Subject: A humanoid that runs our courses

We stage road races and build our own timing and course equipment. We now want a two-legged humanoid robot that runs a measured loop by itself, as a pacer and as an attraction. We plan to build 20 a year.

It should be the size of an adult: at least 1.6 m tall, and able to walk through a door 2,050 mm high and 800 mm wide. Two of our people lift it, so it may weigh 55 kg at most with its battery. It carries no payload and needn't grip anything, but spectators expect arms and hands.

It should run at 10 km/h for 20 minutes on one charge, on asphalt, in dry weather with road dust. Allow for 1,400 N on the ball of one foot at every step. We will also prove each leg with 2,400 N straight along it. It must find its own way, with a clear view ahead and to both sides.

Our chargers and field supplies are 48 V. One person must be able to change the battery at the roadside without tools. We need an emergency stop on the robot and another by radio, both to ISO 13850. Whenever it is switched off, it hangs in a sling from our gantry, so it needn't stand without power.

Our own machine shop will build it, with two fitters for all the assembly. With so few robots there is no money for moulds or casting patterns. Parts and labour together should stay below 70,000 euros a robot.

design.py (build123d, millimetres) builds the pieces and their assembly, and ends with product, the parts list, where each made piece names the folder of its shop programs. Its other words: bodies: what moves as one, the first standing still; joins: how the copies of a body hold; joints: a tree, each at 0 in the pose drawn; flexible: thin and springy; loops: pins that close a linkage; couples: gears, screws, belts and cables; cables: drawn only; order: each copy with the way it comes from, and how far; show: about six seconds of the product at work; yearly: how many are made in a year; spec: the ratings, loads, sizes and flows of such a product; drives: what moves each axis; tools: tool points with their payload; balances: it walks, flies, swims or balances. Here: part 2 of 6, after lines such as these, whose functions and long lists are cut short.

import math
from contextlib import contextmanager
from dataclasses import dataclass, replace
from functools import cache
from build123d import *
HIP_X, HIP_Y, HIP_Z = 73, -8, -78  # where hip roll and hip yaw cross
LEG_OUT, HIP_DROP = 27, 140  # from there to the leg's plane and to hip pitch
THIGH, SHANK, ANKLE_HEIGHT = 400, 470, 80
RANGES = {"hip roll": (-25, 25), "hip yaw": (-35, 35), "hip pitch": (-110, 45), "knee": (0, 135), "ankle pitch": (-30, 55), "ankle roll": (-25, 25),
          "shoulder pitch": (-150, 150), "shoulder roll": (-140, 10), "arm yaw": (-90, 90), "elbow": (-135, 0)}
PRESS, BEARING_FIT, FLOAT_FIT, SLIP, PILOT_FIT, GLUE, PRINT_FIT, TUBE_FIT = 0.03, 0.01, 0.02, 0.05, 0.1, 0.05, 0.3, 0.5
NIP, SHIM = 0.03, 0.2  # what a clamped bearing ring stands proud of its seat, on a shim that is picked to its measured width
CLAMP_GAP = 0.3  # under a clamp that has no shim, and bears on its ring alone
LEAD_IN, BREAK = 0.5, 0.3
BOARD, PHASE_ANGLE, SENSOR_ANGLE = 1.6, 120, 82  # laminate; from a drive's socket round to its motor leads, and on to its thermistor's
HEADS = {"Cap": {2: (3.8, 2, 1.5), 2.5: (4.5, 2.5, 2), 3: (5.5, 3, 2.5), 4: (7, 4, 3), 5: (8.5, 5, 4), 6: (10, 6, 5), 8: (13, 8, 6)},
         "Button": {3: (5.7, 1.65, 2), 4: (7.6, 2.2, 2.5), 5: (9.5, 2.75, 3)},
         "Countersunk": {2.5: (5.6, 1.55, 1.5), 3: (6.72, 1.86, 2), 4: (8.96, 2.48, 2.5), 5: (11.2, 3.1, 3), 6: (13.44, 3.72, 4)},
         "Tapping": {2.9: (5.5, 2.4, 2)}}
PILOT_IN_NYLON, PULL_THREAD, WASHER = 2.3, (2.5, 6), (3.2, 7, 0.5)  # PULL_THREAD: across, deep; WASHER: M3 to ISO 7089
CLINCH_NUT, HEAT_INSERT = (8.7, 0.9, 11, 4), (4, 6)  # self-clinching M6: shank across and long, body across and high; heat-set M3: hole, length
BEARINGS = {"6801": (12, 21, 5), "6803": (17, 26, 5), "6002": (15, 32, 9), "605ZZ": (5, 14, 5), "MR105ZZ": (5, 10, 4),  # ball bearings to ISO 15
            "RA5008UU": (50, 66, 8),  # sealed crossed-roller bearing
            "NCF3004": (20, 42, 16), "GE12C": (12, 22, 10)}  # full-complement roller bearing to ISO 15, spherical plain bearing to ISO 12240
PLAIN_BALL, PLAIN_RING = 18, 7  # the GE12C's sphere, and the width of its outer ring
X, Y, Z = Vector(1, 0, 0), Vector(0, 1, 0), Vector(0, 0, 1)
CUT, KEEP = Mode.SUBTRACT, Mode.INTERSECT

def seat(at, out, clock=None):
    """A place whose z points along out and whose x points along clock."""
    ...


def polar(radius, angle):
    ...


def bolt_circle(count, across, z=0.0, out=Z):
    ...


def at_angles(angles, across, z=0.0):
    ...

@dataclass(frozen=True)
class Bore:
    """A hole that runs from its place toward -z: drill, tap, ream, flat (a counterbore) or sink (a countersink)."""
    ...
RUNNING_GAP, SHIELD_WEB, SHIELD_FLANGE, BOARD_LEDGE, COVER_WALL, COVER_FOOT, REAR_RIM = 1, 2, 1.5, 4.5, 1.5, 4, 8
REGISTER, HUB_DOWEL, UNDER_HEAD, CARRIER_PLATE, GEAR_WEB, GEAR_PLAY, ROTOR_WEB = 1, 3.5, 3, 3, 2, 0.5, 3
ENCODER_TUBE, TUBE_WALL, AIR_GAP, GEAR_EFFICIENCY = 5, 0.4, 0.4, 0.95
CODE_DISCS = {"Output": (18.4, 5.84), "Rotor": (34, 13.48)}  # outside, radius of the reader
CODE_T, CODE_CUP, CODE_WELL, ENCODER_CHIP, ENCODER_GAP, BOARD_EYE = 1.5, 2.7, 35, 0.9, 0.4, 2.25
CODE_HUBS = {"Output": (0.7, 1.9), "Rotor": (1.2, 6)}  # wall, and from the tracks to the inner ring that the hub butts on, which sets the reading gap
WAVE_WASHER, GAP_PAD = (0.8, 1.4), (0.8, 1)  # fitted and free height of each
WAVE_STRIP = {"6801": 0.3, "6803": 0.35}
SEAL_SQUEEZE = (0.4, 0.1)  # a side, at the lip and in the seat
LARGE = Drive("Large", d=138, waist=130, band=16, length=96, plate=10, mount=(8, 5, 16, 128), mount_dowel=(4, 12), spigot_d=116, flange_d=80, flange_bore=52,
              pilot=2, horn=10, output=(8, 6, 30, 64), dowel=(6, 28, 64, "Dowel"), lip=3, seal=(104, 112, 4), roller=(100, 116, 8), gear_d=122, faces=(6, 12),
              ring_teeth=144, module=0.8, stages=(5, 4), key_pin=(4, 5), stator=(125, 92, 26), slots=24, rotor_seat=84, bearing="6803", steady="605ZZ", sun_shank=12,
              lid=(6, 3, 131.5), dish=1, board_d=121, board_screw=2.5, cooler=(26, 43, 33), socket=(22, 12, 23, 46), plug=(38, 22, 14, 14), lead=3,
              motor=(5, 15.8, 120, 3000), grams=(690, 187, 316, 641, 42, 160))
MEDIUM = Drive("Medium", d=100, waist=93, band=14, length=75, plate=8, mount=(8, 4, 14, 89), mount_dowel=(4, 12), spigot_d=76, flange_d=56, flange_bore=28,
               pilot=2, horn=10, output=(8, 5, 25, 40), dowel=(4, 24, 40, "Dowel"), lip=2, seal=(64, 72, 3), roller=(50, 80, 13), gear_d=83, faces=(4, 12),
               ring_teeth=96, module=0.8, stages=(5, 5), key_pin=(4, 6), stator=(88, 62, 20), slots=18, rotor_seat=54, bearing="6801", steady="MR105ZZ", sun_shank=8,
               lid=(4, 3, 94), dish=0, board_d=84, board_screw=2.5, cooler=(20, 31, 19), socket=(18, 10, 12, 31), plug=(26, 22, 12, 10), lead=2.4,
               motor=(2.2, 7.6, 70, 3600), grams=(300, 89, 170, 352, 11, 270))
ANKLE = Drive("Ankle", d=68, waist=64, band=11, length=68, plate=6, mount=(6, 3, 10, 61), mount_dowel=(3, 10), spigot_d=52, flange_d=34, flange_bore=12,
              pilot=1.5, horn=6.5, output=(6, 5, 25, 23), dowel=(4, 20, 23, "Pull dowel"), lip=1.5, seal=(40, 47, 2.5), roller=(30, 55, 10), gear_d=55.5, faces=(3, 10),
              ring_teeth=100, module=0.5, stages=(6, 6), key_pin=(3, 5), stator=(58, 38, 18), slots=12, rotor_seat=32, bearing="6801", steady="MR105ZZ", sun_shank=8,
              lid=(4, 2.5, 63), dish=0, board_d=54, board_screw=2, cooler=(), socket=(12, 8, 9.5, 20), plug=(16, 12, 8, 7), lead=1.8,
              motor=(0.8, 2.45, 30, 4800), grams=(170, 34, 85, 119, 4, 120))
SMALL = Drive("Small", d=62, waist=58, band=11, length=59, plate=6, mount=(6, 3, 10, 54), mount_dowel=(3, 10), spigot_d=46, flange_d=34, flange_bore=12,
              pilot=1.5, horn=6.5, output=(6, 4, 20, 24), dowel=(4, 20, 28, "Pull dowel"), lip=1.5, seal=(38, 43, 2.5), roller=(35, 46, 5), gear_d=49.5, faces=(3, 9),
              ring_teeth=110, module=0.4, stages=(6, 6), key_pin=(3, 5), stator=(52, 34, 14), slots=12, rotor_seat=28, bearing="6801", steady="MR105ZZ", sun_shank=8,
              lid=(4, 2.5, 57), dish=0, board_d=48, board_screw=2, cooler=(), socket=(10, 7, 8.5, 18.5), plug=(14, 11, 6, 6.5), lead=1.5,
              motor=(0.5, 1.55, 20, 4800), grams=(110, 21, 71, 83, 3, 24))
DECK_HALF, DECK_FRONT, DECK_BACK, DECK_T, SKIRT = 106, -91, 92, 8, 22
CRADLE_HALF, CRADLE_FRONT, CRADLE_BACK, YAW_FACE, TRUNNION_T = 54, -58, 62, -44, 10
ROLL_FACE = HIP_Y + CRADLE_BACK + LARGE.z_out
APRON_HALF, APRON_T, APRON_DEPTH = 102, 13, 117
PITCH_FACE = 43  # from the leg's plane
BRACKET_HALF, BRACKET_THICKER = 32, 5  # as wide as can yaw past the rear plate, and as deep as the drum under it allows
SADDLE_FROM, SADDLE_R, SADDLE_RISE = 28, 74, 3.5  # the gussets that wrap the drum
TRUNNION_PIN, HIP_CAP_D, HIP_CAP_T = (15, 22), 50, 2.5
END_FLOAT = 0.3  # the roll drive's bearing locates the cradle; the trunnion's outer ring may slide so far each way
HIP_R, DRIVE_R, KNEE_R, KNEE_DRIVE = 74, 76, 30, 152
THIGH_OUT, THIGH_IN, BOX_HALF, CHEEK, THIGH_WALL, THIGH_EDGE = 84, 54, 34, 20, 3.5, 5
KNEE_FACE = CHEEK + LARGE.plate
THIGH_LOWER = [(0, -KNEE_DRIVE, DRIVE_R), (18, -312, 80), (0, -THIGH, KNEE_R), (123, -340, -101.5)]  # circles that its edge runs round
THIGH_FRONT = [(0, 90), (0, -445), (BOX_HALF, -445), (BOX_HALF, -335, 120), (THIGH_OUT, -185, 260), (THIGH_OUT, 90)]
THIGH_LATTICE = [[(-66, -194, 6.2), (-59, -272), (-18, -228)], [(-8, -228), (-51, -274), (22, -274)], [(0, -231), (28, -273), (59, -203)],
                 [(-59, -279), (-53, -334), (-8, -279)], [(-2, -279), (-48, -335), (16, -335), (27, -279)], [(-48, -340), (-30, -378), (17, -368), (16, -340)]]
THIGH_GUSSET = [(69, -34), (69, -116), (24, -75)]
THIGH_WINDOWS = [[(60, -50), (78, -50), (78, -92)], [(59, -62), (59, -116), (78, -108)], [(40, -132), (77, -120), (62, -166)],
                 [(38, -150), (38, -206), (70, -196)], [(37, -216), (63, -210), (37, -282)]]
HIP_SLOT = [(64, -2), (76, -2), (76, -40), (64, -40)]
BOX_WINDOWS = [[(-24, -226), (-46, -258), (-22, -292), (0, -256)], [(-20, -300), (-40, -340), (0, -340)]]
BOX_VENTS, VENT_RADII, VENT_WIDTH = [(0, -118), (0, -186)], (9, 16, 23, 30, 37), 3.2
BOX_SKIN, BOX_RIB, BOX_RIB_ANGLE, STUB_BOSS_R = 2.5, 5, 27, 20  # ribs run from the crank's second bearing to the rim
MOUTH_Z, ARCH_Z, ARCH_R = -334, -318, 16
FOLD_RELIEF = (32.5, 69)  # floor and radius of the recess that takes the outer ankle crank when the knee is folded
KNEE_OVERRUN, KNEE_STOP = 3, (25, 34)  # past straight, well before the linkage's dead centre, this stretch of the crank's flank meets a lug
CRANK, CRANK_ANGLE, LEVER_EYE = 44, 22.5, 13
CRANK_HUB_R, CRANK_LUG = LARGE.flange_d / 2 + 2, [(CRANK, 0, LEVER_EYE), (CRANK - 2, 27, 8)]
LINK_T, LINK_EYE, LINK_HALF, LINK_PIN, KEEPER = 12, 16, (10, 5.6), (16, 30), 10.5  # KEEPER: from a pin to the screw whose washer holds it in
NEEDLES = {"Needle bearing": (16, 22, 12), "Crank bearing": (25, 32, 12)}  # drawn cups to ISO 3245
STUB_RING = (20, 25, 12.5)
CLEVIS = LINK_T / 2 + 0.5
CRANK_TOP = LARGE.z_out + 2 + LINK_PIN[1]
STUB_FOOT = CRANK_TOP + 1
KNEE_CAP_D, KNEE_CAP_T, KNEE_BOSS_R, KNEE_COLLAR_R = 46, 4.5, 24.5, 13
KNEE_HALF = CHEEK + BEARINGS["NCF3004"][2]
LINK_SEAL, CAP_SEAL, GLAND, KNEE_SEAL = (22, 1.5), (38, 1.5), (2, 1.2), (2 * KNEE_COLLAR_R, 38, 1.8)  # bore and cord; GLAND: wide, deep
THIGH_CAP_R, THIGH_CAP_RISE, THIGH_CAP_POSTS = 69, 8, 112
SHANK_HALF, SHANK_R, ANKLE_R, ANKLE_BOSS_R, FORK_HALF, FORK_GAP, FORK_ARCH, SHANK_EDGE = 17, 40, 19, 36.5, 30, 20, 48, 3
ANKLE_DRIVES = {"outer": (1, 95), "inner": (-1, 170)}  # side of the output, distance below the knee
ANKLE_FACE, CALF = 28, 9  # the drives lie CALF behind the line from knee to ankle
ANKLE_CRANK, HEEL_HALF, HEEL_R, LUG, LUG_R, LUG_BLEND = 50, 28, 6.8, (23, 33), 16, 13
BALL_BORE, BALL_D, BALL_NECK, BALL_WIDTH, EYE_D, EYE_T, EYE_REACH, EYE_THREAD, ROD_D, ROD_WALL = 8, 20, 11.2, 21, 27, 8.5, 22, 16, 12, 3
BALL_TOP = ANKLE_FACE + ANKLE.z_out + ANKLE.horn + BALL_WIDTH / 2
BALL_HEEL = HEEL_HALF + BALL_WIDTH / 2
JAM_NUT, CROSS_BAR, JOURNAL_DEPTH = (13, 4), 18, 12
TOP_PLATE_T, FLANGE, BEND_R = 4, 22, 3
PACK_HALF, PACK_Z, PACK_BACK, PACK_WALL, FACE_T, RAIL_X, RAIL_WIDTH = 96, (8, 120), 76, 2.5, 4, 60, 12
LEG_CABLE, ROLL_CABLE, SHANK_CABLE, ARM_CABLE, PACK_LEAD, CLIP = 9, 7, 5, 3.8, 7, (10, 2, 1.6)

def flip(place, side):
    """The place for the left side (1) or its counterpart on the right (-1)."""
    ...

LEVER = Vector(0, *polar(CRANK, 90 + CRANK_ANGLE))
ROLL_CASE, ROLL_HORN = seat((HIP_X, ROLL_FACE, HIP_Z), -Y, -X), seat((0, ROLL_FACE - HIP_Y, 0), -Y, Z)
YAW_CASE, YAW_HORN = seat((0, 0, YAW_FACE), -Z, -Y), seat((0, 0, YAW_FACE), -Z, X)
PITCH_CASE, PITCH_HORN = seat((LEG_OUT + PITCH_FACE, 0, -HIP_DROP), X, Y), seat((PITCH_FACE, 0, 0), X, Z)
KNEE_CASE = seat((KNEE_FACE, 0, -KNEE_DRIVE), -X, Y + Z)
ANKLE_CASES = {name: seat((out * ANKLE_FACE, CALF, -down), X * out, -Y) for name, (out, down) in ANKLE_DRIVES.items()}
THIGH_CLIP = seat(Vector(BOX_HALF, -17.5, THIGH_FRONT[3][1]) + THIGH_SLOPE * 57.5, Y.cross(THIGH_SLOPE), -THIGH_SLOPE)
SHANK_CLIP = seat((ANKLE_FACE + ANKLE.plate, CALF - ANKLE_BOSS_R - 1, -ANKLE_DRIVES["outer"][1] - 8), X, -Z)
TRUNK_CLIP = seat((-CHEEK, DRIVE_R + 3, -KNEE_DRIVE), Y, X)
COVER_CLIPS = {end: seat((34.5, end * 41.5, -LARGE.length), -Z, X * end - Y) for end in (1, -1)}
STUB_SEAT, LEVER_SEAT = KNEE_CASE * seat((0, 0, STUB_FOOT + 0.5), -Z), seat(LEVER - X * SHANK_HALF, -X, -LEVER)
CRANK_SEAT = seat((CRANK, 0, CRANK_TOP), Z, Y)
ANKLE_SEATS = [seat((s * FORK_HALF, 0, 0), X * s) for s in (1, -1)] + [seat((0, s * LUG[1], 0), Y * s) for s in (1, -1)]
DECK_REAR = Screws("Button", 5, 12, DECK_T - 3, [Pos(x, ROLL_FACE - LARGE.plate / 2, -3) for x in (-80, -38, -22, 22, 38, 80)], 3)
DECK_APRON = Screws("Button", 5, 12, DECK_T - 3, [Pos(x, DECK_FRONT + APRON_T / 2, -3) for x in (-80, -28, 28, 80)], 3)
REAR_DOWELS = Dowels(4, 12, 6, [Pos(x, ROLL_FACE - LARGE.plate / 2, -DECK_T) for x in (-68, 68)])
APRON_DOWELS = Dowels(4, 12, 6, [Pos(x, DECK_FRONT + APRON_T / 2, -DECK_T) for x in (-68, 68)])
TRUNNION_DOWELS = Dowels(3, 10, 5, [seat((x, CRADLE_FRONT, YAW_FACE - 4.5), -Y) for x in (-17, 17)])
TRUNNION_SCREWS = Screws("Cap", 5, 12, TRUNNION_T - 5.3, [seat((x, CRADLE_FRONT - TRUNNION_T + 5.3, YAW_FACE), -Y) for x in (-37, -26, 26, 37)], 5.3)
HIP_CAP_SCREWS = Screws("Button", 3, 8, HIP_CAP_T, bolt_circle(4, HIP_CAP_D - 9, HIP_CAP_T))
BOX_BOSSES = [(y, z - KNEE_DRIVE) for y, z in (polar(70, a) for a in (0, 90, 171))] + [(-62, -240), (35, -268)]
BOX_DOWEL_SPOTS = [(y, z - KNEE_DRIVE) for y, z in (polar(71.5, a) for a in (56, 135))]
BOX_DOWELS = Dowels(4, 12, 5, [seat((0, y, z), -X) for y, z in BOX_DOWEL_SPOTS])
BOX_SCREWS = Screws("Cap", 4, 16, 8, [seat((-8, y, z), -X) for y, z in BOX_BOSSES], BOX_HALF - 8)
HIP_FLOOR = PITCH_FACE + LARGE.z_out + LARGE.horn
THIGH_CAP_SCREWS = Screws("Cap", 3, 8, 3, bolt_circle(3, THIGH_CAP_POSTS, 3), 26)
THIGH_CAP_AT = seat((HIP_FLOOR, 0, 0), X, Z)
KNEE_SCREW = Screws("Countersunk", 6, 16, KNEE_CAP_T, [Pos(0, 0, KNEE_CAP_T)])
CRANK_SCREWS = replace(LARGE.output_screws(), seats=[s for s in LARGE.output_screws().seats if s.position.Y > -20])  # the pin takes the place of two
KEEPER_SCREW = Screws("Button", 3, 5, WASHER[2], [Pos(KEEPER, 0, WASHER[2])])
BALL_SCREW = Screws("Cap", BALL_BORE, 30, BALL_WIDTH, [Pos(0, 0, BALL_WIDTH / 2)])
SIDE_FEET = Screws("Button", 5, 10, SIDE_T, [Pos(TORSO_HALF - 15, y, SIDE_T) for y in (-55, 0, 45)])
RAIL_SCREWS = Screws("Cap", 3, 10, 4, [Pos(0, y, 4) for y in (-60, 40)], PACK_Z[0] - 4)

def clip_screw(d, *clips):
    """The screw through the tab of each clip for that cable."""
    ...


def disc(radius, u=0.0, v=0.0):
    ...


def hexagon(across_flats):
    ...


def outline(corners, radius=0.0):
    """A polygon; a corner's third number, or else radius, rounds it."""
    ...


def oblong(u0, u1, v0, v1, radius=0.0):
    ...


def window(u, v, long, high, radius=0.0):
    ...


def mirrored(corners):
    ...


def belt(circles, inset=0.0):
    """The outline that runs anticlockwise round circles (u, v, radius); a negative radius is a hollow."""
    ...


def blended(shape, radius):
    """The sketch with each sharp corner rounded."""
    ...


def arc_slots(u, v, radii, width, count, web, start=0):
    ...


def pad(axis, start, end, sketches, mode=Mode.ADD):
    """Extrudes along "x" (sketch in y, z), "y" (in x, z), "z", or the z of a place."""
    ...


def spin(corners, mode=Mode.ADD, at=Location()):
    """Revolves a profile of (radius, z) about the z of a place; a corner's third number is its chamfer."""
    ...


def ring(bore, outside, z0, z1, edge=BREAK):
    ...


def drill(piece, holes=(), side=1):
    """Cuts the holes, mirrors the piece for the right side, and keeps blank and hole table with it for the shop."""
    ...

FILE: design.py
def round_seat(d, depth, place, bore=0.0, wall=0.0):
    """A seat with a lead-in, open toward the z of its place; a smaller bore may run on through the wall."""
    r, on = d / 2, [(bore / 2, -depth), (bore / 2, -wall - 0.2), (0, -wall - 0.2)] if bore else [(0, -depth)]
    spin([(0, 0.5), (r + BREAK, 0.5), (r + BREAK, 0), (r, -BREAK), (r, -depth), *on], CUT, place)


def drive_wall(size, place, opening=0.0):
    """Bores the wall that a drive is screwed to for its spigot, and gives the screw and dowel holes. A smaller opening leaves a web behind the spigot."""
    round_seat(size.spigot_d + PILOT_FIT, size.pilot + 0.3 if opening else size.plate + 0.2, place * Rot(180, 0, 0), opening, size.plate)
    return size.mount_screws().at(place).clear(size.plate) + size.mount_dowels().at(place).sliding(size.plate, True)


def drive_horn(size, place, thicker=0.0, screws=None):
    """Cuts the pilot for a drive's output flange, and gives the screw and dowel holes."""
    mouth, wall = place * seat((0, 0, size.z_out - size.pilot), -Z), size.horn + thicker
    round_seat(size.flange_d + SLIP, size.pilot, mouth, size.flange_bore - 4, size.pilot + wall)
    return (screws or size.output_screws(thicker)).at(place).clear(wall) + size.output_dowels().at(place).sliding(wall)


def bearing_seat(name, place, wall):
    """A seat open toward the z of its place, with a shoulder for the outer ring."""
    _, outside, width = BEARINGS[name]
    depth, shoulder, tight = ((width + PLAIN_RING) / 2, 1.5, 2 * BEARING_FIT) if name == "GE12C" else (width, 2, PRESS)
    round_seat(outside - tight, depth, place, outside - 2 * shoulder, wall)


def bent(path, thickness, radius=BEND_R):
    """The section of a sheet whose outside runs anticlockwise along path."""
    points = [Vector(*p) for p in path]
    normals = [(b - a).normalized().rotate(Axis.Z, 90) for a, b in zip(points, points[1:])]
    inner = [p + (m + n) * (thickness / (1 + m.dot(n))) for p, m, n in zip(points, normals[:1] + normals, normals + normals[-1:])]
    rounded = lambda line, r: [(p.X, p.Y, r if 0 < k < len(line) - 1 else 0) for k, p in enumerate(line)]
    return outline(rounded(points, radius + thickness) + rounded(inner[::-1], radius))


# Standard parts
def make_screw(head, m, length):
    across, high, key = HEADS[head][m]
    r, top = across / 2, 0 if head == "Countersunk" else high
    crown = {"Cap": [(m / 2, 0), (r, 0), (r, high, 0.1 * m)], "Countersunk": [(m / 2, -high), (r, 0)],
             "Tapping": [(m / 2, 0), (r, 0), (r, high, 1)]}.get(head, [(m / 2, 0), (r, 0), (r, 0.2 * high), (0.8 * r, 0.65 * high), (0.48 * r, high)])
    tip = [(0.3, -length), (m / 2, 0.8 * m - length)] if head == "Tapping" else [(m / 2, -length, 0.12 * m)]
    with BuildPart() as screw:
        spin([(0, -length), *tip, *crown, (0, top)])
        pad("z", top - 0.55 * high, top, hexagon(key), CUT)
    return screw.part


def make_dowel(d, length):
    with BuildPart() as pin:
        spin([(0, 0), (d / 2, 0, BREAK), (d / 2, length, BREAK), (0, length)])
    return pin.part


def make_pull_dowel(d, length):
    with BuildPart() as pin:
        add(make_dowel(d, length))
        pad("z", length - PULL_THREAD[1], length, disc(PULL_THREAD[0] / 2), CUT)
    return pin.part


def make_washer(bore, outside, thickness):
    with BuildPart() as washer:
        pad("z", 0, thickness, disc(outside / 2) - disc(bore / 2))
    return washer.part


def make_o_ring(bore, cord):
    with BuildPart() as seal:
        Torus((bore + cord) / 2, cord / 2)
    return seal.part


def make_jam_nut():
    with BuildPart() as nut:
        pad("z", 0, JAM_NUT[1], hexagon(JAM_NUT[0]) - disc(BALL_BORE / 2))
    return nut.part


def make_clinch_nut():
    shank, long, body, high = CLINCH_NUT
    with BuildPart() as nut:
        spin([(3, -long), (shank / 2, -long), (shank / 2, 0), (body / 2, 0), (body / 2, high), (3, high)])
    return nut.part


def raceway(name, play=0.0):
    """Where a bearing's two rings part."""
    bore, outside, width = BEARINGS[name]
    land, track = (bore / 2 + share * (outside - bore) + play for share in (0.16, 0.12))
    return [(land, 0), (land, 0.35 * width + play), (track, 0.35 * width + play), (track, 0.65 * width - play), (land, 0.65 * width - play), (land, width)]


def make_inner_ring(name):
    bore, _, width = BEARINGS[name]
    with BuildPart() as race:
        spin([(bore / 2, 0, BREAK), *raceway(name), (bore / 2, width, BREAK)])
    return race.part


def make_outer_ring(name):
    _, outside, width = BEARINGS[name]
    with BuildPart() as race:
        spin([(outside / 2, 0, BREAK), (outside / 2, width, BREAK), *reversed(raceway(name, SLIP))])
    return race.part


def make_plain_ball():
    bore, _, width = BEARINGS["GE12C"]
    with BuildPart() as ball:
        with Locations((0, 0, width / 2)):
            Sphere(PLAIN_BALL / 2)
        pad("z", 0, width, disc(PLAIN_BALL) - disc(bore / 2), KEEP)
    return ball.part


def make_plain_ring():
    bore, outside, width = BEARINGS["GE12C"]
    with BuildPart() as race:
        ring(bore, outside, (width - PLAIN_RING) / 2, (width + PLAIN_RING) / 2)
        with Locations((0, 0, width / 2)):
            Sphere(PLAIN_BALL / 2 + 0.03, mode=CUT)
    return race.part


def make_wave_washer(name):
    """Three waves at their free height, about the middle of the room that they are squeezed into."""
    r, strip, (fitted, free) = BEARINGS[name][1] / 2 - 0.15, WAVE_STRIP[name], WAVE_WASHER
    sections = [Plane.XZ.rotated((0, 0, 30 * k)) * window(r - 0.75, fitted / 2 + polar((free - strip) / 2, 90 * k)[0], 1.5, strip).face() for k in range(13)]
    with BuildPart() as washer:
        for k in range(0, 12, 4):
            loft(sections[k:k + 5], ruled=True)
    return washer.part


# Joint drives
def make_housing(size):
    r, waist, stator, gear = size.d / 2, size.waist / 2, (size.stator[0] + GLUE) / 2, size.gear_d / 2
    ramp, race, face = 2 * (r - waist), (size.roller[1] - BEARING_FIT) / 2, size.z_joint
    roots, relief = size.ring_pitch / 2 + 1.5 * size.module + 0.2, size.z_teeth + GEAR_PLAY  # the shoulder bears on the ring gear's rim, and stands clear of the planets
    with BuildPart() as housing:
        spin([(race, face, BREAK), (r, face, BREAK), (r, -size.band), (waist, -size.band - ramp), (waist, size.z_end + REAR_RIM + ramp),
              (r, size.z_end + REAR_RIM), (r, size.z_end, BREAK), (stator, size.z_end, BREAK), (stator, size.z_stator), (gear, size.z_stator, BREAK),
              (gear, size.z_teeth), (roots, size.z_teeth), (roots, relief), (size.seal[1] / 2, relief), (size.seal[1] / 2, size.z_gear), (race, size.z_gear)])
        pins = [Bore(p, "ream", size.key_pin[0] - FLOAT_FIT, waist - gear, True) for p in size.key_pins()]
        return drill(housing, size.mount_screws().tapped() + size.ring_screws().tapped() + size.mount_dowels().pressed(-face) + size.lid_screws().tapped() + pins)


def make_bearing_ring(size):
    """Clamps the output bearing's outer ring, which centres it, against the housing's shoulder. It holds the seal, and carries the spigot."""
    r, spigot, race, back = size.d / 2, size.spigot_d / 2, (size.roller[1] + FLOAT_FIT) / 2, size.z_joint + NIP
    with BuildPart() as clamp:
        spin([(size.seal[1] / 2, size.pilot, BREAK), (spigot, size.pilot, BREAK), (spigot, 0), (r, 0, BREAK), (r, back, BREAK), (race, back, BREAK), (race, SHIM - size.lip), (size.seal[1] / 2, SHIM - size.lip)])
        screws, dowels = size.mount_screws(), size.mount_dowels()
        return drill(clamp, screws.passing(screws.grip + size.z_joint) + size.ring_screws().clear() + [Bore(s, "drill", dowels.d + 0.1, -back, True) for s in dowels.seats])


def make_output_flange(size):
    """Its own screws draw it to the planet carrier, and clamp the output bearing's inner ring between the two."""
    bore, register, back, land = size.flange_bore / 2, (size.roller[0] - FLOAT_FIT) / 2, size.z_joint + NIP, size.pilot - 0.3
    with BuildPart() as flange:
        spin([(bore, size.z_out, BREAK), (size.flange_d / 2, size.z_out, LEAD_IN), (size.flange_d / 2, land), (size.seal[0] / 2, land, BREAK),
              (size.seal[0] / 2, SHIM - size.lip), (register, SHIM - size.lip), (register, back, BREAK), (bore, back, BREAK)])
        screws, deep = size.output_screws(), size.z_out - size.z_joint
        dowels = [replace(h, depth=deep, through=True) for h in size.output_dowels().pressed()]
        return drill(flange, screws.passing(screws.grip - deep) + size.flange_screws().clear() + dowels)


def make_rotor_shaft(size):
    bore, _, width = BEARINGS[size.bearing]
    journal, shoulder, rim = (bore + BEARING_FIT) / 2, bore / 2 + 1.2, (size.rotor_seat - GLUE) / 2
    front, rear, end = size.z_motor + 1 - width, size.z_shield + WAVE_WASHER[0] + width, size.z_code + CODE_HUBS["Output"][1]
    web, pilot = ROTOR_WEB / 2, size.sun_shank / 2 + 0.1
    steady, floor = (BEARINGS[size.steady][1] - BEARING_FIT) / 2, end + BEARINGS[size.steady][2]
    with BuildPart() as shaft:
        spin([(pilot, front + width, BREAK), (journal, front + width, BREAK), (journal, front), (shoulder, front), (shoulder, size.z_rotor + web),
              (rim, size.z_rotor + web, BREAK), (rim, size.z_rotor - web, BREAK), (shoulder, size.z_rotor - web), (shoulder, rear), (journal, rear),
              (journal, end, BREAK), (steady, end, BREAK), (steady, floor), (pilot, floor)])
        turned, light = shaft.part, round(rim - shoulder - 10)
        pad("z", end, front + width, hexagon(size.sun_shank), CUT)
        part = drill(shaft, [Bore(p, "drill", light, ROTOR_WEB, True) for p in bolt_circle(6, round(rim + shoulder + 2), size.z_rotor + web) if light > 0])
    part.turned = turned
    return part


def cooled_area(size):
    near, far, half = size.cooler
    return oblong(near, far, -half, half, 3)


def make_end_shield(size):
    """The rear bearing's outer ring slides in it, against a wave washer."""
    _, outside, width = BEARINGS[size.bearing]
    r, spigot, ledge, back = (outside + FLOAT_FIT) / 2, size.stator[0] / 2, size.board_d / 2 + 0.5, size.z_end - SHIELD_FLANGE
    well = ledge - 3.5 * size.board_screw
    bore = CODE_WELL / 2 if size.cooler else well
    with BuildPart() as shield:
        spin([(r, size.z_shield + width + 0.5, BREAK), (r + 2, size.z_shield + width + 0.5, BREAK), (r + 2, size.z_shield), (spigot, size.z_shield, BREAK),
              (spigot, size.z_end), (size.d / 2, size.z_end), (size.d / 2, back), (ledge, back), (ledge, size.z_board, BREAK), (bore, size.z_board),
              (bore, size.z_end), (r - 1.7, size.z_end), (r - 1.7, size.z_shield), (r, size.z_shield)])
        turned, screws = shield.part, size.board_screws()
        with BuildSketch(Plane.XY.offset(size.z_board)):  # the ledge is milled down to three feet for the board
            Circle(ledge + 1)
            with Locations([(s.position.X, s.position.Y) for s in screws.seats]):
                Circle(size.board_screw + 0.75, mode=CUT)
            with PolarLocations(ledge, 3, 60):
                Rectangle(3 * size.board_screw + 1, 2 * size.board_screw + 1.5, mode=CUT)
        extrude(amount=back - size.z_board, mode=CUT)
        if size.cooler:
            near, _, half = size.cooler
            pad(size.board_at, -BOARD_LEDGE, SHIELD_FLANGE - BOARD_LEDGE, blended(disc(well) - oblong(near, size.d, -half, half, 3), 2), CUT)
            pad(size.board_at, -BOARD_LEDGE, -GAP_PAD[0], cooled_area(size))
        leads = [Bore(seat((*p, back), -Z), "drill", size.lead + 1, size.z_shield - back, True) for p in (*size.phase_spots(), size.sensor_spot())]
        part = drill(shield, size.lid_screws().passing(COVER_FOOT) + screws.tapped(size.z_shield - size.z_board) + leads)
    part.turned = turned
    return part


def make_gap_pad(size):
    """Takes the power stage's heat from the board's underside to the end shield."""
    with BuildPart() as sheet:
        pad("z", -GAP_PAD[1], 0, cooled_area(size))
    return sheet.part


def keyed(long, wide):
    """The section of a socket, with two corners cut so that its plug goes in one way only."""
    return outline([(-long / 2, -wide / 2), (long / 2, -wide / 2), (long / 2, wide / 4), (long / 2 - wide / 4, wide / 2), (wide / 4 - long / 2, wide / 2), (-long / 2, wide / 4)])


def make_drive_cover(size, clips=()):
    r, inside, foot = size.d / 2, size.board_d / 2 + 0.5 + PRINT_FIT / 2, size.z_end - SHIELD_FLANGE
    screws, floor = size.lid_screws(), COVER_WALL + size.dish - size.length
    notch = HEADS["Cap"][screws.m][0] / 2 + 0.3
    flutes = lambda radius: [belt([(p.X, p.Y, radius), (1.2 * p.X, 1.2 * p.Y, radius)]) for p in (s.position for s in screws.seats)]
    with BuildPart() as cover:
        spin([(inside, foot, LEAD_IN), (r, foot), (r, -size.length, round(size.d / 22)), (0, -size.length), (0, floor), (inside, floor)])
        if size.dish:
            spin([(0, -size.length), (0.8 * r, -size.length), (0.8 * r - size.dish, size.dish - size.length), (0, size.dish - size.length)], CUT)
            pad("z", foot - COVER_FOOT, floor + 4, disc(r - 2) - flutes(notch + COVER_WALL), CUT)
        pad("z", foot - COVER_FOOT, -size.length, flutes(notch), CUT)
        pad(size.socket_at, 0, size.socket[2], keyed(size.socket[0] + 2 * PRINT_FIT, size.socket[1] + 2 * PRINT_FIT), CUT)
        if size is SMALL:
            pad("z", foot, -size.length, disc(3), CUT)
        for place in clips:
            eye = clip_screw(LEG_CABLE, Location()).seats[0].position.Y
            pad(place, -HEAT_INSERT[1] - 3.5, 0, belt([(0, 0, CLIP[0] / 2), (0, eye, CLIP[0] / 2)]))
        return drill(cover, screws.clear(COVER_FOOT) + clip_screw(LEG_CABLE, *clips).inserts())


def make_hip_drive_cover():
    return make_drive_cover(LARGE, COVER_CLIPS.values())


def make_driver_board(size):
    with BuildPart() as board:
        with BuildSketch():
            Circle(size.board_d / 2)
            Circle(BOARD_EYE, mode=CUT)
            with Locations([(s.position.X, s.position.Y) for s in size.board_screws().seats]):
                Circle(size.board_screw / 2 + 0.1, mode=CUT)
            with Locations(size.phase_spots(0)):
                Circle(size.lead / 2 + 0.1, mode=CUT)
            add([disc(hole / 2, x, y) for x, y, hole in size.poles()], mode=CUT)
        extrude(amount=BOARD)
    return board.part


def make_encoder_tube(size):
    with BuildPart() as tube:  # ground to slide in its bearing
        pad("z", size.z_code, size.z_gear, disc((ENCODER_TUBE - BEARING_FIT) / 2) - disc(ENCODER_TUBE / 2 - TUBE_WALL))
    return tube.part


def make_stator(size):
    outside, bore, length = size.stator
    with BuildPart() as stator:
        ring(bore, outside, size.z_stator - length, size.z_stator, 0.4)
        with BuildSketch(Plane.XY.offset(size.z_stator)):
            with PolarLocations(bore / 2, size.slots):
                Rectangle((outside - bore) * 0.3, 1.5)
        extrude(amount=-length, mode=CUT)
    return stator.part


def make_magnet_ring(size):
    r, seat_r, half = size.stator[1] / 2 - AIR_GAP, size.rotor_seat / 2, size.stator[2] / 2 - 2
    with BuildPart() as rotor:
        spin([(seat_r, size.z_rotor + half, BREAK), (r, size.z_rotor + half), (r, size.z_rotor - half), (seat_r - 0.8, size.z_rotor - half),
              (seat_r - 0.8, size.z_rotor - ROTOR_WEB / 2), (seat_r, size.z_rotor - ROTOR_WEB / 2)])
    return rotor.part


def make_ring_gear(size):
    _, outside, width = BEARINGS[size.bearing]
    outside -= BEARING_FIT
    r, z, pitch = (size.gear_d - GLUE) / 2, size.z_motor, size.ring_pitch / 2
    with BuildPart() as gear:
        spin([(pitch, size.z_teeth), (r, size.z_teeth, LEAD_IN), (r, z), (outside / 2 + 2, z), (outside / 2 + 2, z + 1 - width), (outside / 2, z + 1 - width, BREAK),
              (outside / 2, z + 1), (outside / 2 - 1.5, z + 1), (outside / 2 - 1.5, z + GEAR_WEB), (pitch, z + GEAR_WEB)])
        pad("z", z, z + 1, disc(pitch - 1) - disc(outside / 2 + 4), CUT)  # the web only keeps the grease in and centres the rotor's bearing
        return drill(gear, [Bore(p, "flat", size.key_pin[0], size.key_pin[1]) for p in size.key_pins()])


def make_planet_carrier(size):
    journal, circle, m, play = (size.roller[0] + BEARING_FIT) / 2, size.output[3] / 2, size.output[1], 0.3
    rim = 6 * size.module
    with BuildPart() as carrier:
        spin([(0, size.z_gear), (circle - m, size.z_gear), (circle - m, size.z_joint), (journal, size.z_joint, LEAD_IN), (journal, size.z_gear),
              (size.seal[0] / 2, size.z_gear), (size.seal[0] / 2, size.z_teeth), (0, size.z_teeth)])
        if size is LARGE:
            pad("z", size.z_gear, 0, disc(journal - 2.5) - disc(circle + m), CUT)
        for ratio, top, width, start in zip(size.stages, (size.z_stage, size.z_teeth), size.faces, (60, 0)):
            sun = size.ring_pitch / (ratio - 1) / 2
            planet, pins = (size.ring_pitch / 2 - sun) / 2, [polar((size.ring_pitch / 2 + sun) / 2, start + 120 * k) for k in range(3)]
            pad("z", top, top - width, [disc(planet - play, *p) - disc(planet - rim, *p) for p in pins])
            if start:
                arms = [disc(planet - rim + 1, *p) - disc(planet - rim - 1.5, *p) for p in pins]
                pad("z", top, top + GEAR_WEB, disc(sun + 2 * rim) + arms)
        pad("z", size.z_teeth, size.z_stage, disc(sun))
        pad("z", size.z_teeth, size.z_stage, disc(max(sun - rim, ENCODER_TUBE / 2 + 0.25)), CUT)
        pad("z", size.z_gear, size.z_teeth, disc((ENCODER_TUBE + GLUE) / 2), CUT)
        dowels = [Bore(p, "flat", size.dowel[0], HUB_DOWEL + 0.5) for p in at_angles((0, 180), size.dowel[2], size.z_joint)]
        return drill(carrier, [replace(h, kind="flat") for h in carrier_threads(size)] + dowels)


def carrier_threads(size):
    return [replace(h, depth=min(h.depth, size.z_joint - size.z_teeth)) for h in size.output_screws().tapped() + size.flange_screws().tapped()]


def make_sun_gear(size):
    bore, sun, neck = ENCODER_TUBE / 2 + 0.25, size.ring_pitch / (size.stages[0] - 1) / 2, size.sun_shank / 2 + 0.3
    top, under = size.z_stage - 0.2, size.z_stage - size.faces[0]
    with BuildPart() as gear:
        spin([(bore, top), (sun, top, BREAK), (sun, under), (neck, under), (neck, size.z_motor + 1), (bore, size.z_motor + 1)])
        pad("z", size.z_rotor - 2, size.z_motor + 1, hexagon(size.sun_shank - GLUE) - disc(bore))
    return gear.part


def make_roller_inner(size):
    with BuildPart() as race:
        ring(size.roller[0], sum(size.roller[:2]) / 2 - 0.05, size.z_gear, -size.lip, 0.4)
    return race.part


def make_roller_outer(size):
    with BuildPart() as race:
        ring(sum(size.roller[:2]) / 2 + 0.05, size.roller[1], size.z_gear, -size.lip, 0.4)
    return race.part


def make_lip_seal(shaft, outside, width, top=0.0):
    rim = outside / 2 + SEAL_SQUEEZE[1]
    with BuildPart() as seal:
        spin([(rim, top), (shaft / 2 + 0.8, top), (shaft / 2 - SEAL_SQUEEZE[0], top - width / 2), (shaft / 2 + 0.8, top - width), (rim, top - width, BREAK)])
    return seal.part


def make_output_seal(size):
    return make_lip_seal(*size.seal, size.pilot - 0.3)


def make_output_encoder_ring():
    (wall, long), bore = CODE_HUBS["Output"], disc((ENCODER_TUBE + FLOAT_FIT) / 2)
    with BuildPart() as code:
        pad("z", 0, CODE_T, disc(CODE_DISCS["Output"][0] / 2) - bore)
        pad("z", CODE_T, long, disc(ENCODER_TUBE / 2 + wall) - bore)
    return code.part


def make_rotor_encoder_ring(bore):
    """A steel cup on a sleeve; the tracks lie on its rim, round the output's disc."""
    hub, inside, r = (bore + FLOAT_FIT + BEARING_FIT) / 2, CODE_DISCS["Output"][0] / 2 + 0.6, CODE_DISCS["Rotor"][0] / 2
    (wall, long), floor = CODE_HUBS["Rotor"], CODE_HUBS["Output"][1]
    with BuildPart() as code:
        spin([(inside, 0), (r, 0), (r, CODE_CUP), (bore / 2 + wall, CODE_CUP), (bore / 2 + wall, long), (hub, long), (hub, floor), (inside, floor)])
    return code.part


def make_socket(size):
    long, wide, high, _ = size.socket
    with BuildPart() as socket:
        pad("z", 0, high, keyed(long, wide))
        pad("z", high - size.plug[3] - 0.5, high, keyed(long - 2, wide - 2), CUT)
    return socket.part


def make_plug(size):
    """A right-angle plug, in which the incoming and the outgoing lead are spliced; z = 0 lies on its socket."""
    long, wide, high, enters = size.plug
    with BuildPart() as plug:
        pad("z", 0, high, window(0, 0, long, wide, 2))
        chamfer(plug.faces().sort_by(Axis.Z)[-1].edges(), high / 8)
        pad("z", -enters, 0, keyed(size.socket[0] - 2 + PRESS, size.socket[1] - 2 + PRESS))
        chamfer(plug.faces().sort_by(Axis.Z)[0].edges(), LEAD_IN)
    return plug.part


# Pelvis
def make_pelvis_deck():
    with BuildPart() as deck:
        pad("z", -DECK_T, 0, oblong(-DECK_HALF, DECK_HALF, DECK_FRONT, DECK_BACK, 6))
        pad("z", -SKIRT, -DECK_T, [oblong(s * (DECK_HALF - 4), s * DECK_HALF, DECK_FRONT + APRON_T, ROLL_FACE - LARGE.plate) for s in (1, -1)])
        pad("z", -DECK_T, 0, [oblong(-48, 48, -68, 46, 12), oblong(-26, 26, 72, 86, 6.5)], CUT)
        pad("z", -DECK_T, -2.5, [oblong(s * 68, s * 88, -70, 48, 6.5) for s in (1, -1)] + [oblong(s * 34, s * 98, 70, 86, 6.5) for s in (1, -1)], CUT)
        fixings = [h for s in (1, -1) for h in RAIL_SCREWS.at(Pos(s * RAIL_X, 0, 0)).tapped(DECK_T) + both(SIDE_FEET, s).tapped(DECK_T)]
        return drill(deck, DECK_REAR.clear() + DECK_APRON.clear() + REAR_DOWELS.sliding(DECK_T) + APRON_DOWELS.sliding(DECK_T) + fixings)


def both(screws, *sides):
    """The left side's screws on the sides named, or on both."""
    return replace(screws, seats=[flip(p, s) for s in sides or (1, -1) for p in screws.seats])


def make_pelvis_rear_plate():
    r, front = LARGE.d / 2 + 2, ROLL_FACE - LARGE.plate
    with BuildPart() as plate:
        rings = belt([(-HIP_X, HIP_Z, r), (0, HIP_Z - 52, -14), (HIP_X, HIP_Z, r)]) & oblong(-200, 200, -200, -DECK_T)
        pad("y", front, ROLL_FACE, rings)
        pad("y", front, ROLL_FACE, window(0, -34, 28, 18, 6.5), CUT)  # cable way
        return drill(plate, [h for s in (1, -1) for h in drive_wall(LARGE, flip(ROLL_CASE, s), LARGE.seal[0] + 4)] + DECK_REAR.tapped() + REAR_DOWELS.pressed())


def hip_cap_at(side):
    return seat((side * HIP_X, DECK_FRONT, HIP_Z), -Y, X)


def make_pelvis_apron():
    half = [(24, -APRON_DEPTH + 18, 20), (44, -APRON_DEPTH, 20), (APRON_HALF, -APRON_DEPTH, 36), (APRON_HALF, -DECK_T, 0)]
    pocket = [(42, -96), (42, -46), (94, -46), (94, -24)]
    _, outside, width = BEARINGS["6002"]
    with BuildPart() as apron:
        pad("y", DECK_FRONT, DECK_FRONT + APRON_T, outline(half + mirrored(half)))
        pad("y", DECK_FRONT + 3, DECK_FRONT + APRON_T, outline(pocket + mirrored(pocket), 8.5), CUT)
        pad("y", DECK_FRONT, DECK_FRONT + APRON_T, outline([(0, -42), (-26, -90), (26, -90)], 8.5), CUT)
        for s in (1, -1):
            round_seat(outside + FLOAT_FIT, width + 2 * END_FLOAT, hip_cap_at(s), outside - 4, APRON_T)
        return drill(apron, DECK_APRON.tapped() + APRON_DOWELS.pressed() + [h for s in (1, -1) for h in HIP_CAP_SCREWS.at(hip_cap_at(s)).tapped()])


def make_hip_bearing_cap():
    with BuildPart() as cap:
        ring(24, HIP_CAP_D, 0, HIP_CAP_T)
        return drill(cap, HIP_CAP_SCREWS.clear())


def make_hip_cradle():
    floor, back, cheek, rim = YAW_FACE - MEDIUM.plate, CRADLE_BACK + LARGE.pilot, CRADLE_BACK - LARGE.horn, YAW_FACE + 8
    well = MEDIUM.d / 2 + 0.5
    with BuildPart() as cradle:
        pad("y", CRADLE_FRONT, back, outline([(-CRADLE_HALF, floor), (CRADLE_HALF, floor), (CRADLE_HALF, 44, 44), (-CRADLE_HALF, 44, 44)]))
        pad("x", -CRADLE_HALF, CRADLE_HALF, outline([(CRADLE_FRONT, rim), (-30, rim, 20), (20, -6, 20), (cheek, -6, 10), (cheek, 50), (CRADLE_FRONT, 50)]), CUT)
        pad("z", YAW_FACE, 50, outline([(-well, -well, 50), (well, -well, 50), (well, cheek, 9.5), (-well, cheek, 9.5)]), CUT)
        return drill(cradle, drive_wall(MEDIUM, YAW_CASE) + drive_horn(LARGE, ROLL_HORN) + TRUNNION_SCREWS.tapped() + TRUNNION_DOWELS.pressed())

def make_cradle_trunnion():
    with BuildPart() as trunnion:
        pad("y", CRADLE_FRONT - TRUNNION_T, CRADLE_FRONT, belt([(0, 0, 16), (-38, YAW_FACE, 8), (38, YAW_FACE, 8)]) - outline([(0, -14), (-19, -45), (19, -45)], 5.5))
        pin = Bore(seat((0, CRADLE_FRONT - TRUNNION_T, 0), -Y), "ream", TRUNNION_PIN[0] - 0.02, TRUNNION_T, True)
        return drill(trunnion, [*TRUNNION_SCREWS.clear(), *TRUNNION_DOWELS.sliding(TRUNNION_T), pin])


def make_trunnion_pin():
    """From the trunnion's rear face forward; its collar bears on the inner ring."""
    r, collar = (TRUNNION_PIN[0] + BEARING_FIT) / 2, HIP_Y + CRADLE_FRONT - DECK_FRONT - BEARINGS["6002"][2] - END_FLOAT
    with BuildPart() as pin:
        spin([(4, 0, BREAK), (r, 0, LEAD_IN), (r, TRUNNION_T), (r + 2, TRUNNION_T), (r + 2, collar), (r, collar), (r, collar + 8.5, LEAD_IN), (4, collar + 8.5, BREAK)])
        return drill(pin)


def make_hip_bracket():
    top = YAW_FACE - MEDIUM.z_out + MEDIUM.pilot
    under, wall = top - MEDIUM.pilot - MEDIUM.horn - BRACKET_THICKER, LEG_OUT + PITCH_FACE
    outer, foot = wall + LARGE.plate, -HIP_DROP - SADDLE_R
    with BuildPart() as bracket:
        pad("x", -40, outer, blended(disc(SADDLE_R, 0, SADDLE_RISE - HIP_DROP) + oblong(-BRACKET_HALF, BRACKET_HALF, -HIP_DROP, 0), 9.5))
        pad("y", -80, 80, outline([(-40, top), (-40, under), (SADDLE_FROM, under, 9.5), (wall, -16 - HIP_DROP, 40), (wall, foot), (outer, foot), (outer, top, 12)]), KEEP)
        pad("z", under, top, oblong(-40, SADDLE_FROM, -40, 40) - belt([(0, 0, BRACKET_HALF), (outer, 0, 50)]), CUT)
        pad("z", top - 9, top, [outline([(outer - 20, s * BRACKET_HALF), (outer, s * BRACKET_HALF), (outer, s * (BRACKET_HALF - 14))]) for s in (1, -1)], CUT)  # to yaw past the rear plate
        pad("x", 0, wall, disc(LARGE.d / 2 + 0.6, 0, -HIP_DROP), CUT)
        return drill(bracket, drive_horn(MEDIUM, YAW_HORN, BRACKET_THICKER) + drive_wall(LARGE, PITCH_CASE, LARGE.flange_d + 2))


# Thigh
def crank_box(inset=0.0):
    return belt(THIGH_LOWER, inset)


def crank_room():
    """Inside the box, round the screw bosses."""
    return blended(crank_box(THIGH_WALL) - [disc(5.5, y, z) for y, z in BOX_BOSSES + BOX_DOWEL_SPOTS], 4.2)


def stopped_room():
    """The same, less the knee's stop: a lug whose face lies flat on the crank's trailing flank."""
    u, v, r = CRANK_LUG[1]
    flank = math.degrees(math.atan2(v, u) + math.acos((CRANK_HUB_R - r) / math.hypot(u, v)))
    at = Pos(0, -KNEE_DRIVE) * Rot(0, 0, 90 + CRANK_ANGLE - KNEE_OVERRUN - flank)
    room = blended(crank_box(THIGH_WALL) - at * oblong(0, DRIVE_R, *KNEE_STOP), 4.2)
    return crank_room() & (room + at * oblong(-1, CRANK_HUB_R, 0, CRANK_HUB_R))


def knee_end(way):
    """Opens the mouth in which the shank swings, arched at the front, and seats the knee's bearing in the outer (1) or inner (-1) cheek."""
    pad("x", 0, way * CHEEK, outline([(-90, MOUTH_Z), (-30, MOUTH_Z, 10), (10, -276, 10), (70, -276), (70, -450), (-90, -450)]), CUT)
    pad("y", -90, -40, oblong(-CHEEK, CHEEK, -THIGH, ARCH_Z, ARCH_R), CUT)
    pad("x", way * (CHEEK - 2), way * KNEE_HALF, disc(KNEE_BOSS_R, 0, -THIGH))
    bearing_seat("NCF3004", seat((way * KNEE_HALF, 0, -THIGH), X * way), KNEE_HALF - CHEEK + 2)


def make_thigh_frame(side):
    drive, folded = THIGH_LOWER[0], (Pos(0, 0, -THIGH) * Rot(RANGES["knee"][1], 0, 0) * ANKLE_CASES["outer"]).position
    with BuildPart() as frame:
        pad("x", 0, THIGH_OUT + 5, belt([(0, 0, HIP_R), *THIGH_LOWER, drive]))
        pad("y", -100, 100, outline(THIGH_FRONT), KEEP)
        outer = [f for f in frame.faces() if f.normal_at().X > 0.5]
        fillet([e for f in outer for e in f.edges() if sum(e.is_same(g) for h in outer for g in h.edges()) == 1], THIGH_EDGE)
        pad("x", 0, THIGH_IN, oblong(-100, 100, -KNEE_DRIVE, 100) - disc(DRIVE_R + 4, 0, -KNEE_DRIVE - 4), CUT)  # room for the hip drum
        pad("x", 0, CHEEK, stopped_room(), CUT)
        pad("x", HIP_FLOOR, THIGH_OUT, disc(HIP_R - 6), CUT)
        pad("x", THIGH_IN, HIP_FLOOR, arc_slots(0, 0, [THIGH_CAP_POSTS / 2], 18, 6, 12, 30), CUT)
        pad("x", KNEE_FACE, THIGH_OUT, disc(LARGE.d / 2 + 1, 0, -KNEE_DRIVE), CUT)
        pad("x", THIGH_IN + 3, THIGH_OUT, [outline(THIGH_GUSSET, 4.2), outline(mirrored(THIGH_GUSSET), 4.2)], CUT)
        pad("x", CHEEK, THIGH_OUT, [outline(w, 5.2) for w in THIGH_LATTICE], CUT)
        pad("x", FOLD_RELIEF[0], THIGH_OUT, disc(FOLD_RELIEF[1], folded.Y, folded.Z), CUT)
        pad("y", -DRIVE_R, -60, [outline(w, 3.2) for w in [HIP_SLOT, *THIGH_WINDOWS]], CUT)
        pad("y", 60, DRIVE_R, [outline(w, 3.2) for w in THIGH_WINDOWS[:4]], CUT)
        knee_end(1)
        holes = drive_horn(LARGE, PITCH_HORN) + drive_wall(LARGE, KNEE_CASE) + BOX_SCREWS.tapped() + THIGH_CAP_SCREWS.at(THIGH_CAP_AT).tapped()
        return drill(frame, holes + BOX_DOWELS.pressed() + clip_screw(LEG_CABLE, THIGH_CLIP).tapped(), side)


def make_thigh_box(side):
    _, cup, deep = NEEDLES["Crank bearing"]
    boss = disc(STUB_BOSS_R, 0, -KNEE_DRIVE)
    ribs = [Pos(0, -KNEE_DRIVE) * Rot(0, 0, s * BOX_RIB_ANGLE) * window(0, 0, 2 * DRIVE_R + 20, BOX_RIB) for s in (1, -1)]
    with BuildPart() as box:
        pad("x", -BOX_HALF, 0, crank_box())
        fillet(box.faces().sort_by(Axis.X)[0].edges(), THIGH_EDGE - 2)
        x, y, z = TRUNK_CLIP.position
        pad("x", x - 7, 0, belt([THIGH_LOWER[0], (y - 5, z - 14, 5), (y - 5, z + 5, 5)]))  # a flat land for the cable's clip
        pad("x", BOX_SKIN - BOX_HALF, 0, [blended(bay, 4.2) for bay in (crank_room() - [oblong(-90, 90, -450, 32 - THIGH), boss, *ribs]).faces()], CUT)
        spin([(0, 0), (STUB_BOSS_R - 1, 0), (STUB_BOSS_R - 1, -3.5), (CRANK + 20, -3.5), (CRANK + 20, CHEEK), (0, CHEEK)], CUT, STUB_SEAT)  # room for the crank
        pad("x", -BOX_HALF, -CHEEK, [outline(w, 4.2) for w in BOX_WINDOWS], CUT)
        pad("x", -BOX_HALF, BOX_SKIN + 0.3 - BOX_HALF, [arc_slots(y, z, VENT_RADII[:4], VENT_WIDTH, 3, 3, 90) for y, z in BOX_VENTS], CUT)
        knee_end(-1)
        round_seat(cup - PRESS, deep, STUB_SEAT, cup - 4, deep + 0.8)
        return drill(box, BOX_SCREWS.clear() + BOX_DOWELS.sliding() + clip_screw(LEG_CABLE, TRUNK_CLIP).tapped(THIGH_WALL + 5), side)


def make_thigh_cap():
    """From the floor of the thigh's hip pocket outward."""
    rim, r = THIGH_OUT - HIP_FLOOR, THIGH_CAP_R
    with BuildPart() as cap:
        with BuildSketch(Plane.XZ):
            with BuildLine():
                TangentArc((0, rim + THIGH_CAP_RISE), (r, rim + 1.5), tangent=(1, 0))
                Polyline((r, rim + 1.5), (r, rim + 0.1), (r - 1.3, rim + 0.1), (r - 1.3, rim - 4), (r - 3.3, rim - 4), (r - 3.3, rim))
                TangentArc((0, rim + THIGH_CAP_RISE - 2), (r - 3.3, rim), tangent=(1, 0))
                Line((0, rim + THIGH_CAP_RISE - 2), (0, rim + THIGH_CAP_RISE))
            make_face()
        revolve(axis=Axis.Z)
        pad("z", 0, rim + 2.7, [disc(4.6, s.position.X, s.position.Y) for s in THIGH_CAP_SCREWS.seats])
        pad("z", rim, rim + THIGH_CAP_RISE, arc_slots(0, 0, VENT_RADII, VENT_WIDTH, 4, 3, 45), CUT)
        return drill(cap, THIGH_CAP_SCREWS.clear())


def pin_seat(place, wall):
    """A blind seat for a link pin, with a hole to push it out by; gives the keeper screw's hole."""
    round_seat(LINK_PIN[0] - PRESS, LINK_PIN[1], place)
    return [Bore(place * Pos(0, 0, -LINK_PIN[1]), "drill", 6, wall - LINK_PIN[1], True), *KEEPER_SCREW.at(place).tapped()]


def make_knee_crank(side):
    """In its drive's frame. The pin lies on x between two webs, which a bridge joins on the trailing side; the second web's stub runs in the thigh box."""
    inner, horn, bridge = LARGE.z_out - LARGE.pilot, LARGE.z_out + LARGE.horn, LINK_EYE + 3
    with BuildPart() as crank:
        pad("z", inner, horn, belt([(0, 0, CRANK_HUB_R), *CRANK_LUG]))
        pad("z", horn, CRANK_TOP, belt([(0, 0, 14), *CRANK_LUG]) - [disc(5.6, -s.position.Y, s.position.X) for s in CRANK_SCREWS.seats])
        pad("z", KNEE_FACE - CLEVIS, KNEE_FACE + CLEVIS, oblong(-20, 70, -20, bridge), CUT)
        pad("z", CRANK_TOP, STUB_FOOT, disc(STUB_RING[1] / 2 - 0.5))
        pad("z", STUB_FOOT, STUB_FOOT + STUB_RING[2] - 0.5, disc((STUB_RING[0] + PRESS) / 2))
        return drill(crank, drive_horn(LARGE, Rot(0, 0, 90), KNEE_FACE - CLEVIS - horn, CRANK_SCREWS) + pin_seat(CRANK_SEAT, CRANK_TOP - inner), side)


def make_knee_link():
    """It tapers toward the knee, to pass the knee shaft when the leg is folded."""
    long = THIGH - KNEE_DRIVE
    edge = [(LINK_HALF[1], -long), (LINK_HALF[0], 0)]
    with BuildPart() as link:
        pad("x", -LINK_T / 2, LINK_T / 2, blended(disc(LINK_EYE) + outline(edge + mirrored(edge)) + disc(LINK_EYE, 0, -long), 12))
        for s in (1, -1):
            pad("x", s * (CLEVIS - GLAND[1]), s * LINK_T / 2, [disc(LINK_SEAL[0] / 2 + GLAND[0], 0, z) for z in (0, -long)], CUT)
        return drill(link, [Bore(seat((LINK_T / 2, 0, z), X), "ream", NEEDLES["Needle bearing"][1] - PRESS, LINK_T, True) for z in (0, -long)])


def make_link_pin(stock=0.0):
    """The needles run on it: hardened and ground. stock: what the lathe leaves a side."""
    r, edge = (LINK_PIN[0] + BEARING_FIT) / 2 + stock, LEAD_IN + stock
    with BuildPart() as pin:
        spin([(0, 0), (r, 0, edge), (r, LINK_PIN[1], edge), (0, LINK_PIN[1])])
    return pin.part


def make_needle_bearing(name):
    bore, outside, width = NEEDLES[name]
    with BuildPart() as cup:
        ring(bore + 0.04, outside, -width, 0)
    return cup.part


def make_stub_ring():
    with BuildPart() as race:
        ring(*STUB_RING[:2], 0, STUB_RING[2])
    return race.part


def make_knee_shaft():
    """It is pressed into the shank up to its collar, and ends short of the bearings' faces, so that the caps clamp the inner rings."""
    r, half = (BEARINGS["NCF3004"][0] + BEARING_FIT) / 2, KNEE_HALF - 0.2
    with BuildPart() as shaft:
        spin([(0, -half), (r, -half, LEAD_IN), (r, SHANK_HALF), (KNEE_COLLAR_R, SHANK_HALF), (KNEE_COLLAR_R, CHEEK), (r, CHEEK), (r, half, LEAD_IN), (0, half)])
        return drill(shaft, [h for s in (1, -1) for h in KNEE_SCREW.at(seat((0, 0, s * half), Z * s)).tapped()])


def make_knee_cap():
    """It clamps the inner ring, and its O-ring slides on the outer one's face."""
    r, gland = KNEE_CAP_D / 2, CAP_SEAL[0] / 2
    with BuildPart() as cap:
        spin([(0, 0), (KNEE_COLLAR_R, 0), (KNEE_COLLAR_R, CLAMP_GAP), (gland, CLAMP_GAP), (gland, GLAND[1]), (r, GLAND[1]), (r, KNEE_CAP_T, 2), (0, KNEE_CAP_T)])
        return drill(cap, KNEE_SCREW.clear())


# Shank and foot
SHANK_HOLE = (-20, -sum(down for _, down in ANKLE_DRIVES.values()) / 2)


def make_shank(side):
    upper, lower = ((CALF, -down, SHANK_R) for _, down in ANKLE_DRIVES.values())
    front = [(FORK_HALF, -SHANK - 30), (FORK_HALF, FORK_ARCH - SHANK, 30), (SHANK_HALF, FORK_ARCH + 24 - SHANK, 30), (SHANK_HALF, 70)]
    with BuildPart() as shank:
        pad("x", -40, 40, belt([(LEVER.Y, LEVER.Z, LEVER_EYE), (28, -20, 60), (49, -190, 80), (0, -SHANK, ANKLE_R), (66, -232, -40), lower, upper, (62, -33, -39), (0, 0, 22)]))
        pad("y", -60, 60, outline(front + mirrored(front)), KEEP)
        flanks = [f for f in shank.faces() if abs(f.normal_at().X) > 0.5]
        fillet([e for f in flanks for e in f.edges() if sum(e.is_same(g) for h in flanks for g in h.edges()) == 1], SHANK_EDGE)
        pad("x", -CHEEK, 0, disc(KNEE_COLLAR_R))
        holes = []
        for case in ANKLE_CASES.values():
            pad(case, -ANKLE_FACE, ANKLE.plate, disc(ANKLE_BOSS_R))
            pad(case, -50, 0, disc(ANKLE.d / 2 + 0.15), CUT)
            holes += drive_wall(ANKLE, case)
        pad("y", -60, 60, outline([(-FORK_GAP, -SHANK - 30), (FORK_GAP, -SHANK - 30), (FORK_GAP, FORK_ARCH - SHANK, 18), (-FORK_GAP, FORK_ARCH - SHANK, 18)]), CUT)
        pad("y", -60, 60, oblong(-CLEVIS, CLEVIS, 20, 80, 5.2), CUT)
        pad("y", -16, 60, oblong(-CLEVIS, CLEVIS, -22, 80, 6.2), CUT)
        for top, bottom, floor in ((-26, -57, -25), (-208, -268, -23), (-271, -334, -21), (-337, -400, -18)):  # pockets in the calf
            pad("y", floor, 60, oblong(3.5 - SHANK_HALF, SHANK_HALF - 3.5, bottom, top, 6.5), CUT)
        for place in ANKLE_SEATS[:2]:
            bearing_seat("GE12C", Pos(0, 0, -SHANK) * place, FORK_HALF - FORK_GAP)
        holes += [Bore(seat((-CHEEK, 0, 0), -X), "ream", BEARINGS["NCF3004"][0] - FLOAT_FIT, CHEEK + SHANK_HALF, True), *pin_seat(LEVER_SEAT, 2 * SHANK_HALF),
                  Bore(seat((SHANK_HALF, *SHANK_HOLE), X), "drill", 8, 2 * SHANK_HALF, True), *clip_screw(SHANK_CABLE, SHANK_CLIP).tapped(ANKLE.plate)]
        return drill(shank, holes, side)


def make_ankle_crank():
    inner, outer = ANKLE.z_out - ANKLE.pilot, ANKLE.z_out + ANKLE.horn
    with BuildPart() as crank:
        pad("z", inner, outer, belt([(0, 0, 24), (ANKLE_CRANK, 0, 9)]))
        return drill(crank, [*drive_horn(ANKLE, Location()), Bore(Pos(ANKLE_CRANK, 0, outer), "tap", BALL_SCREW.m, outer - inner, True)])


def rod_span(name):
    return math.hypot(SHANK - ANKLE_DRIVES[name][1], CALF, BALL_TOP - BALL_HEEL)


def make_ankle_rod(name):
    long = rod_span(name) - 2 * (EYE_REACH + JAM_NUT[1])
    with BuildPart() as rod:
        pad("z", 0, long, disc(ROD_D / 2) - disc(ROD_D / 2 - ROD_WALL))
        return drill(rod, [Bore(p, "tap", BALL_BORE, EYE_THREAD) for p in (seat((0, 0, 0), -Z), Pos(0, 0, long))])


def make_rod_end():
    """Its shank points to -z, its eye lies about x."""
    with BuildPart() as eye:
        pad("x", -EYE_T / 2, EYE_T / 2, disc(EYE_D / 2))
        spin([(0, -BALL_D / 2 - 1), (BALL_BORE / 2, -BALL_D / 2 - 1), (BALL_BORE / 2, -EYE_REACH - EYE_THREAD, LEAD_IN), (0, -EYE_REACH - EYE_THREAD)])
        Sphere(BALL_D / 2 + 0.04, rotation=(0, 90, 0), mode=CUT)
    return eye.part


def make_rod_ball():
    with BuildPart() as ball:
        Sphere(BALL_D / 2)
        Cylinder(BALL_NECK / 2, BALL_WIDTH)
        Cylinder(BALL_BORE / 2 + 0.02, BALL_WIDTH, mode=CUT)
    return ball.part
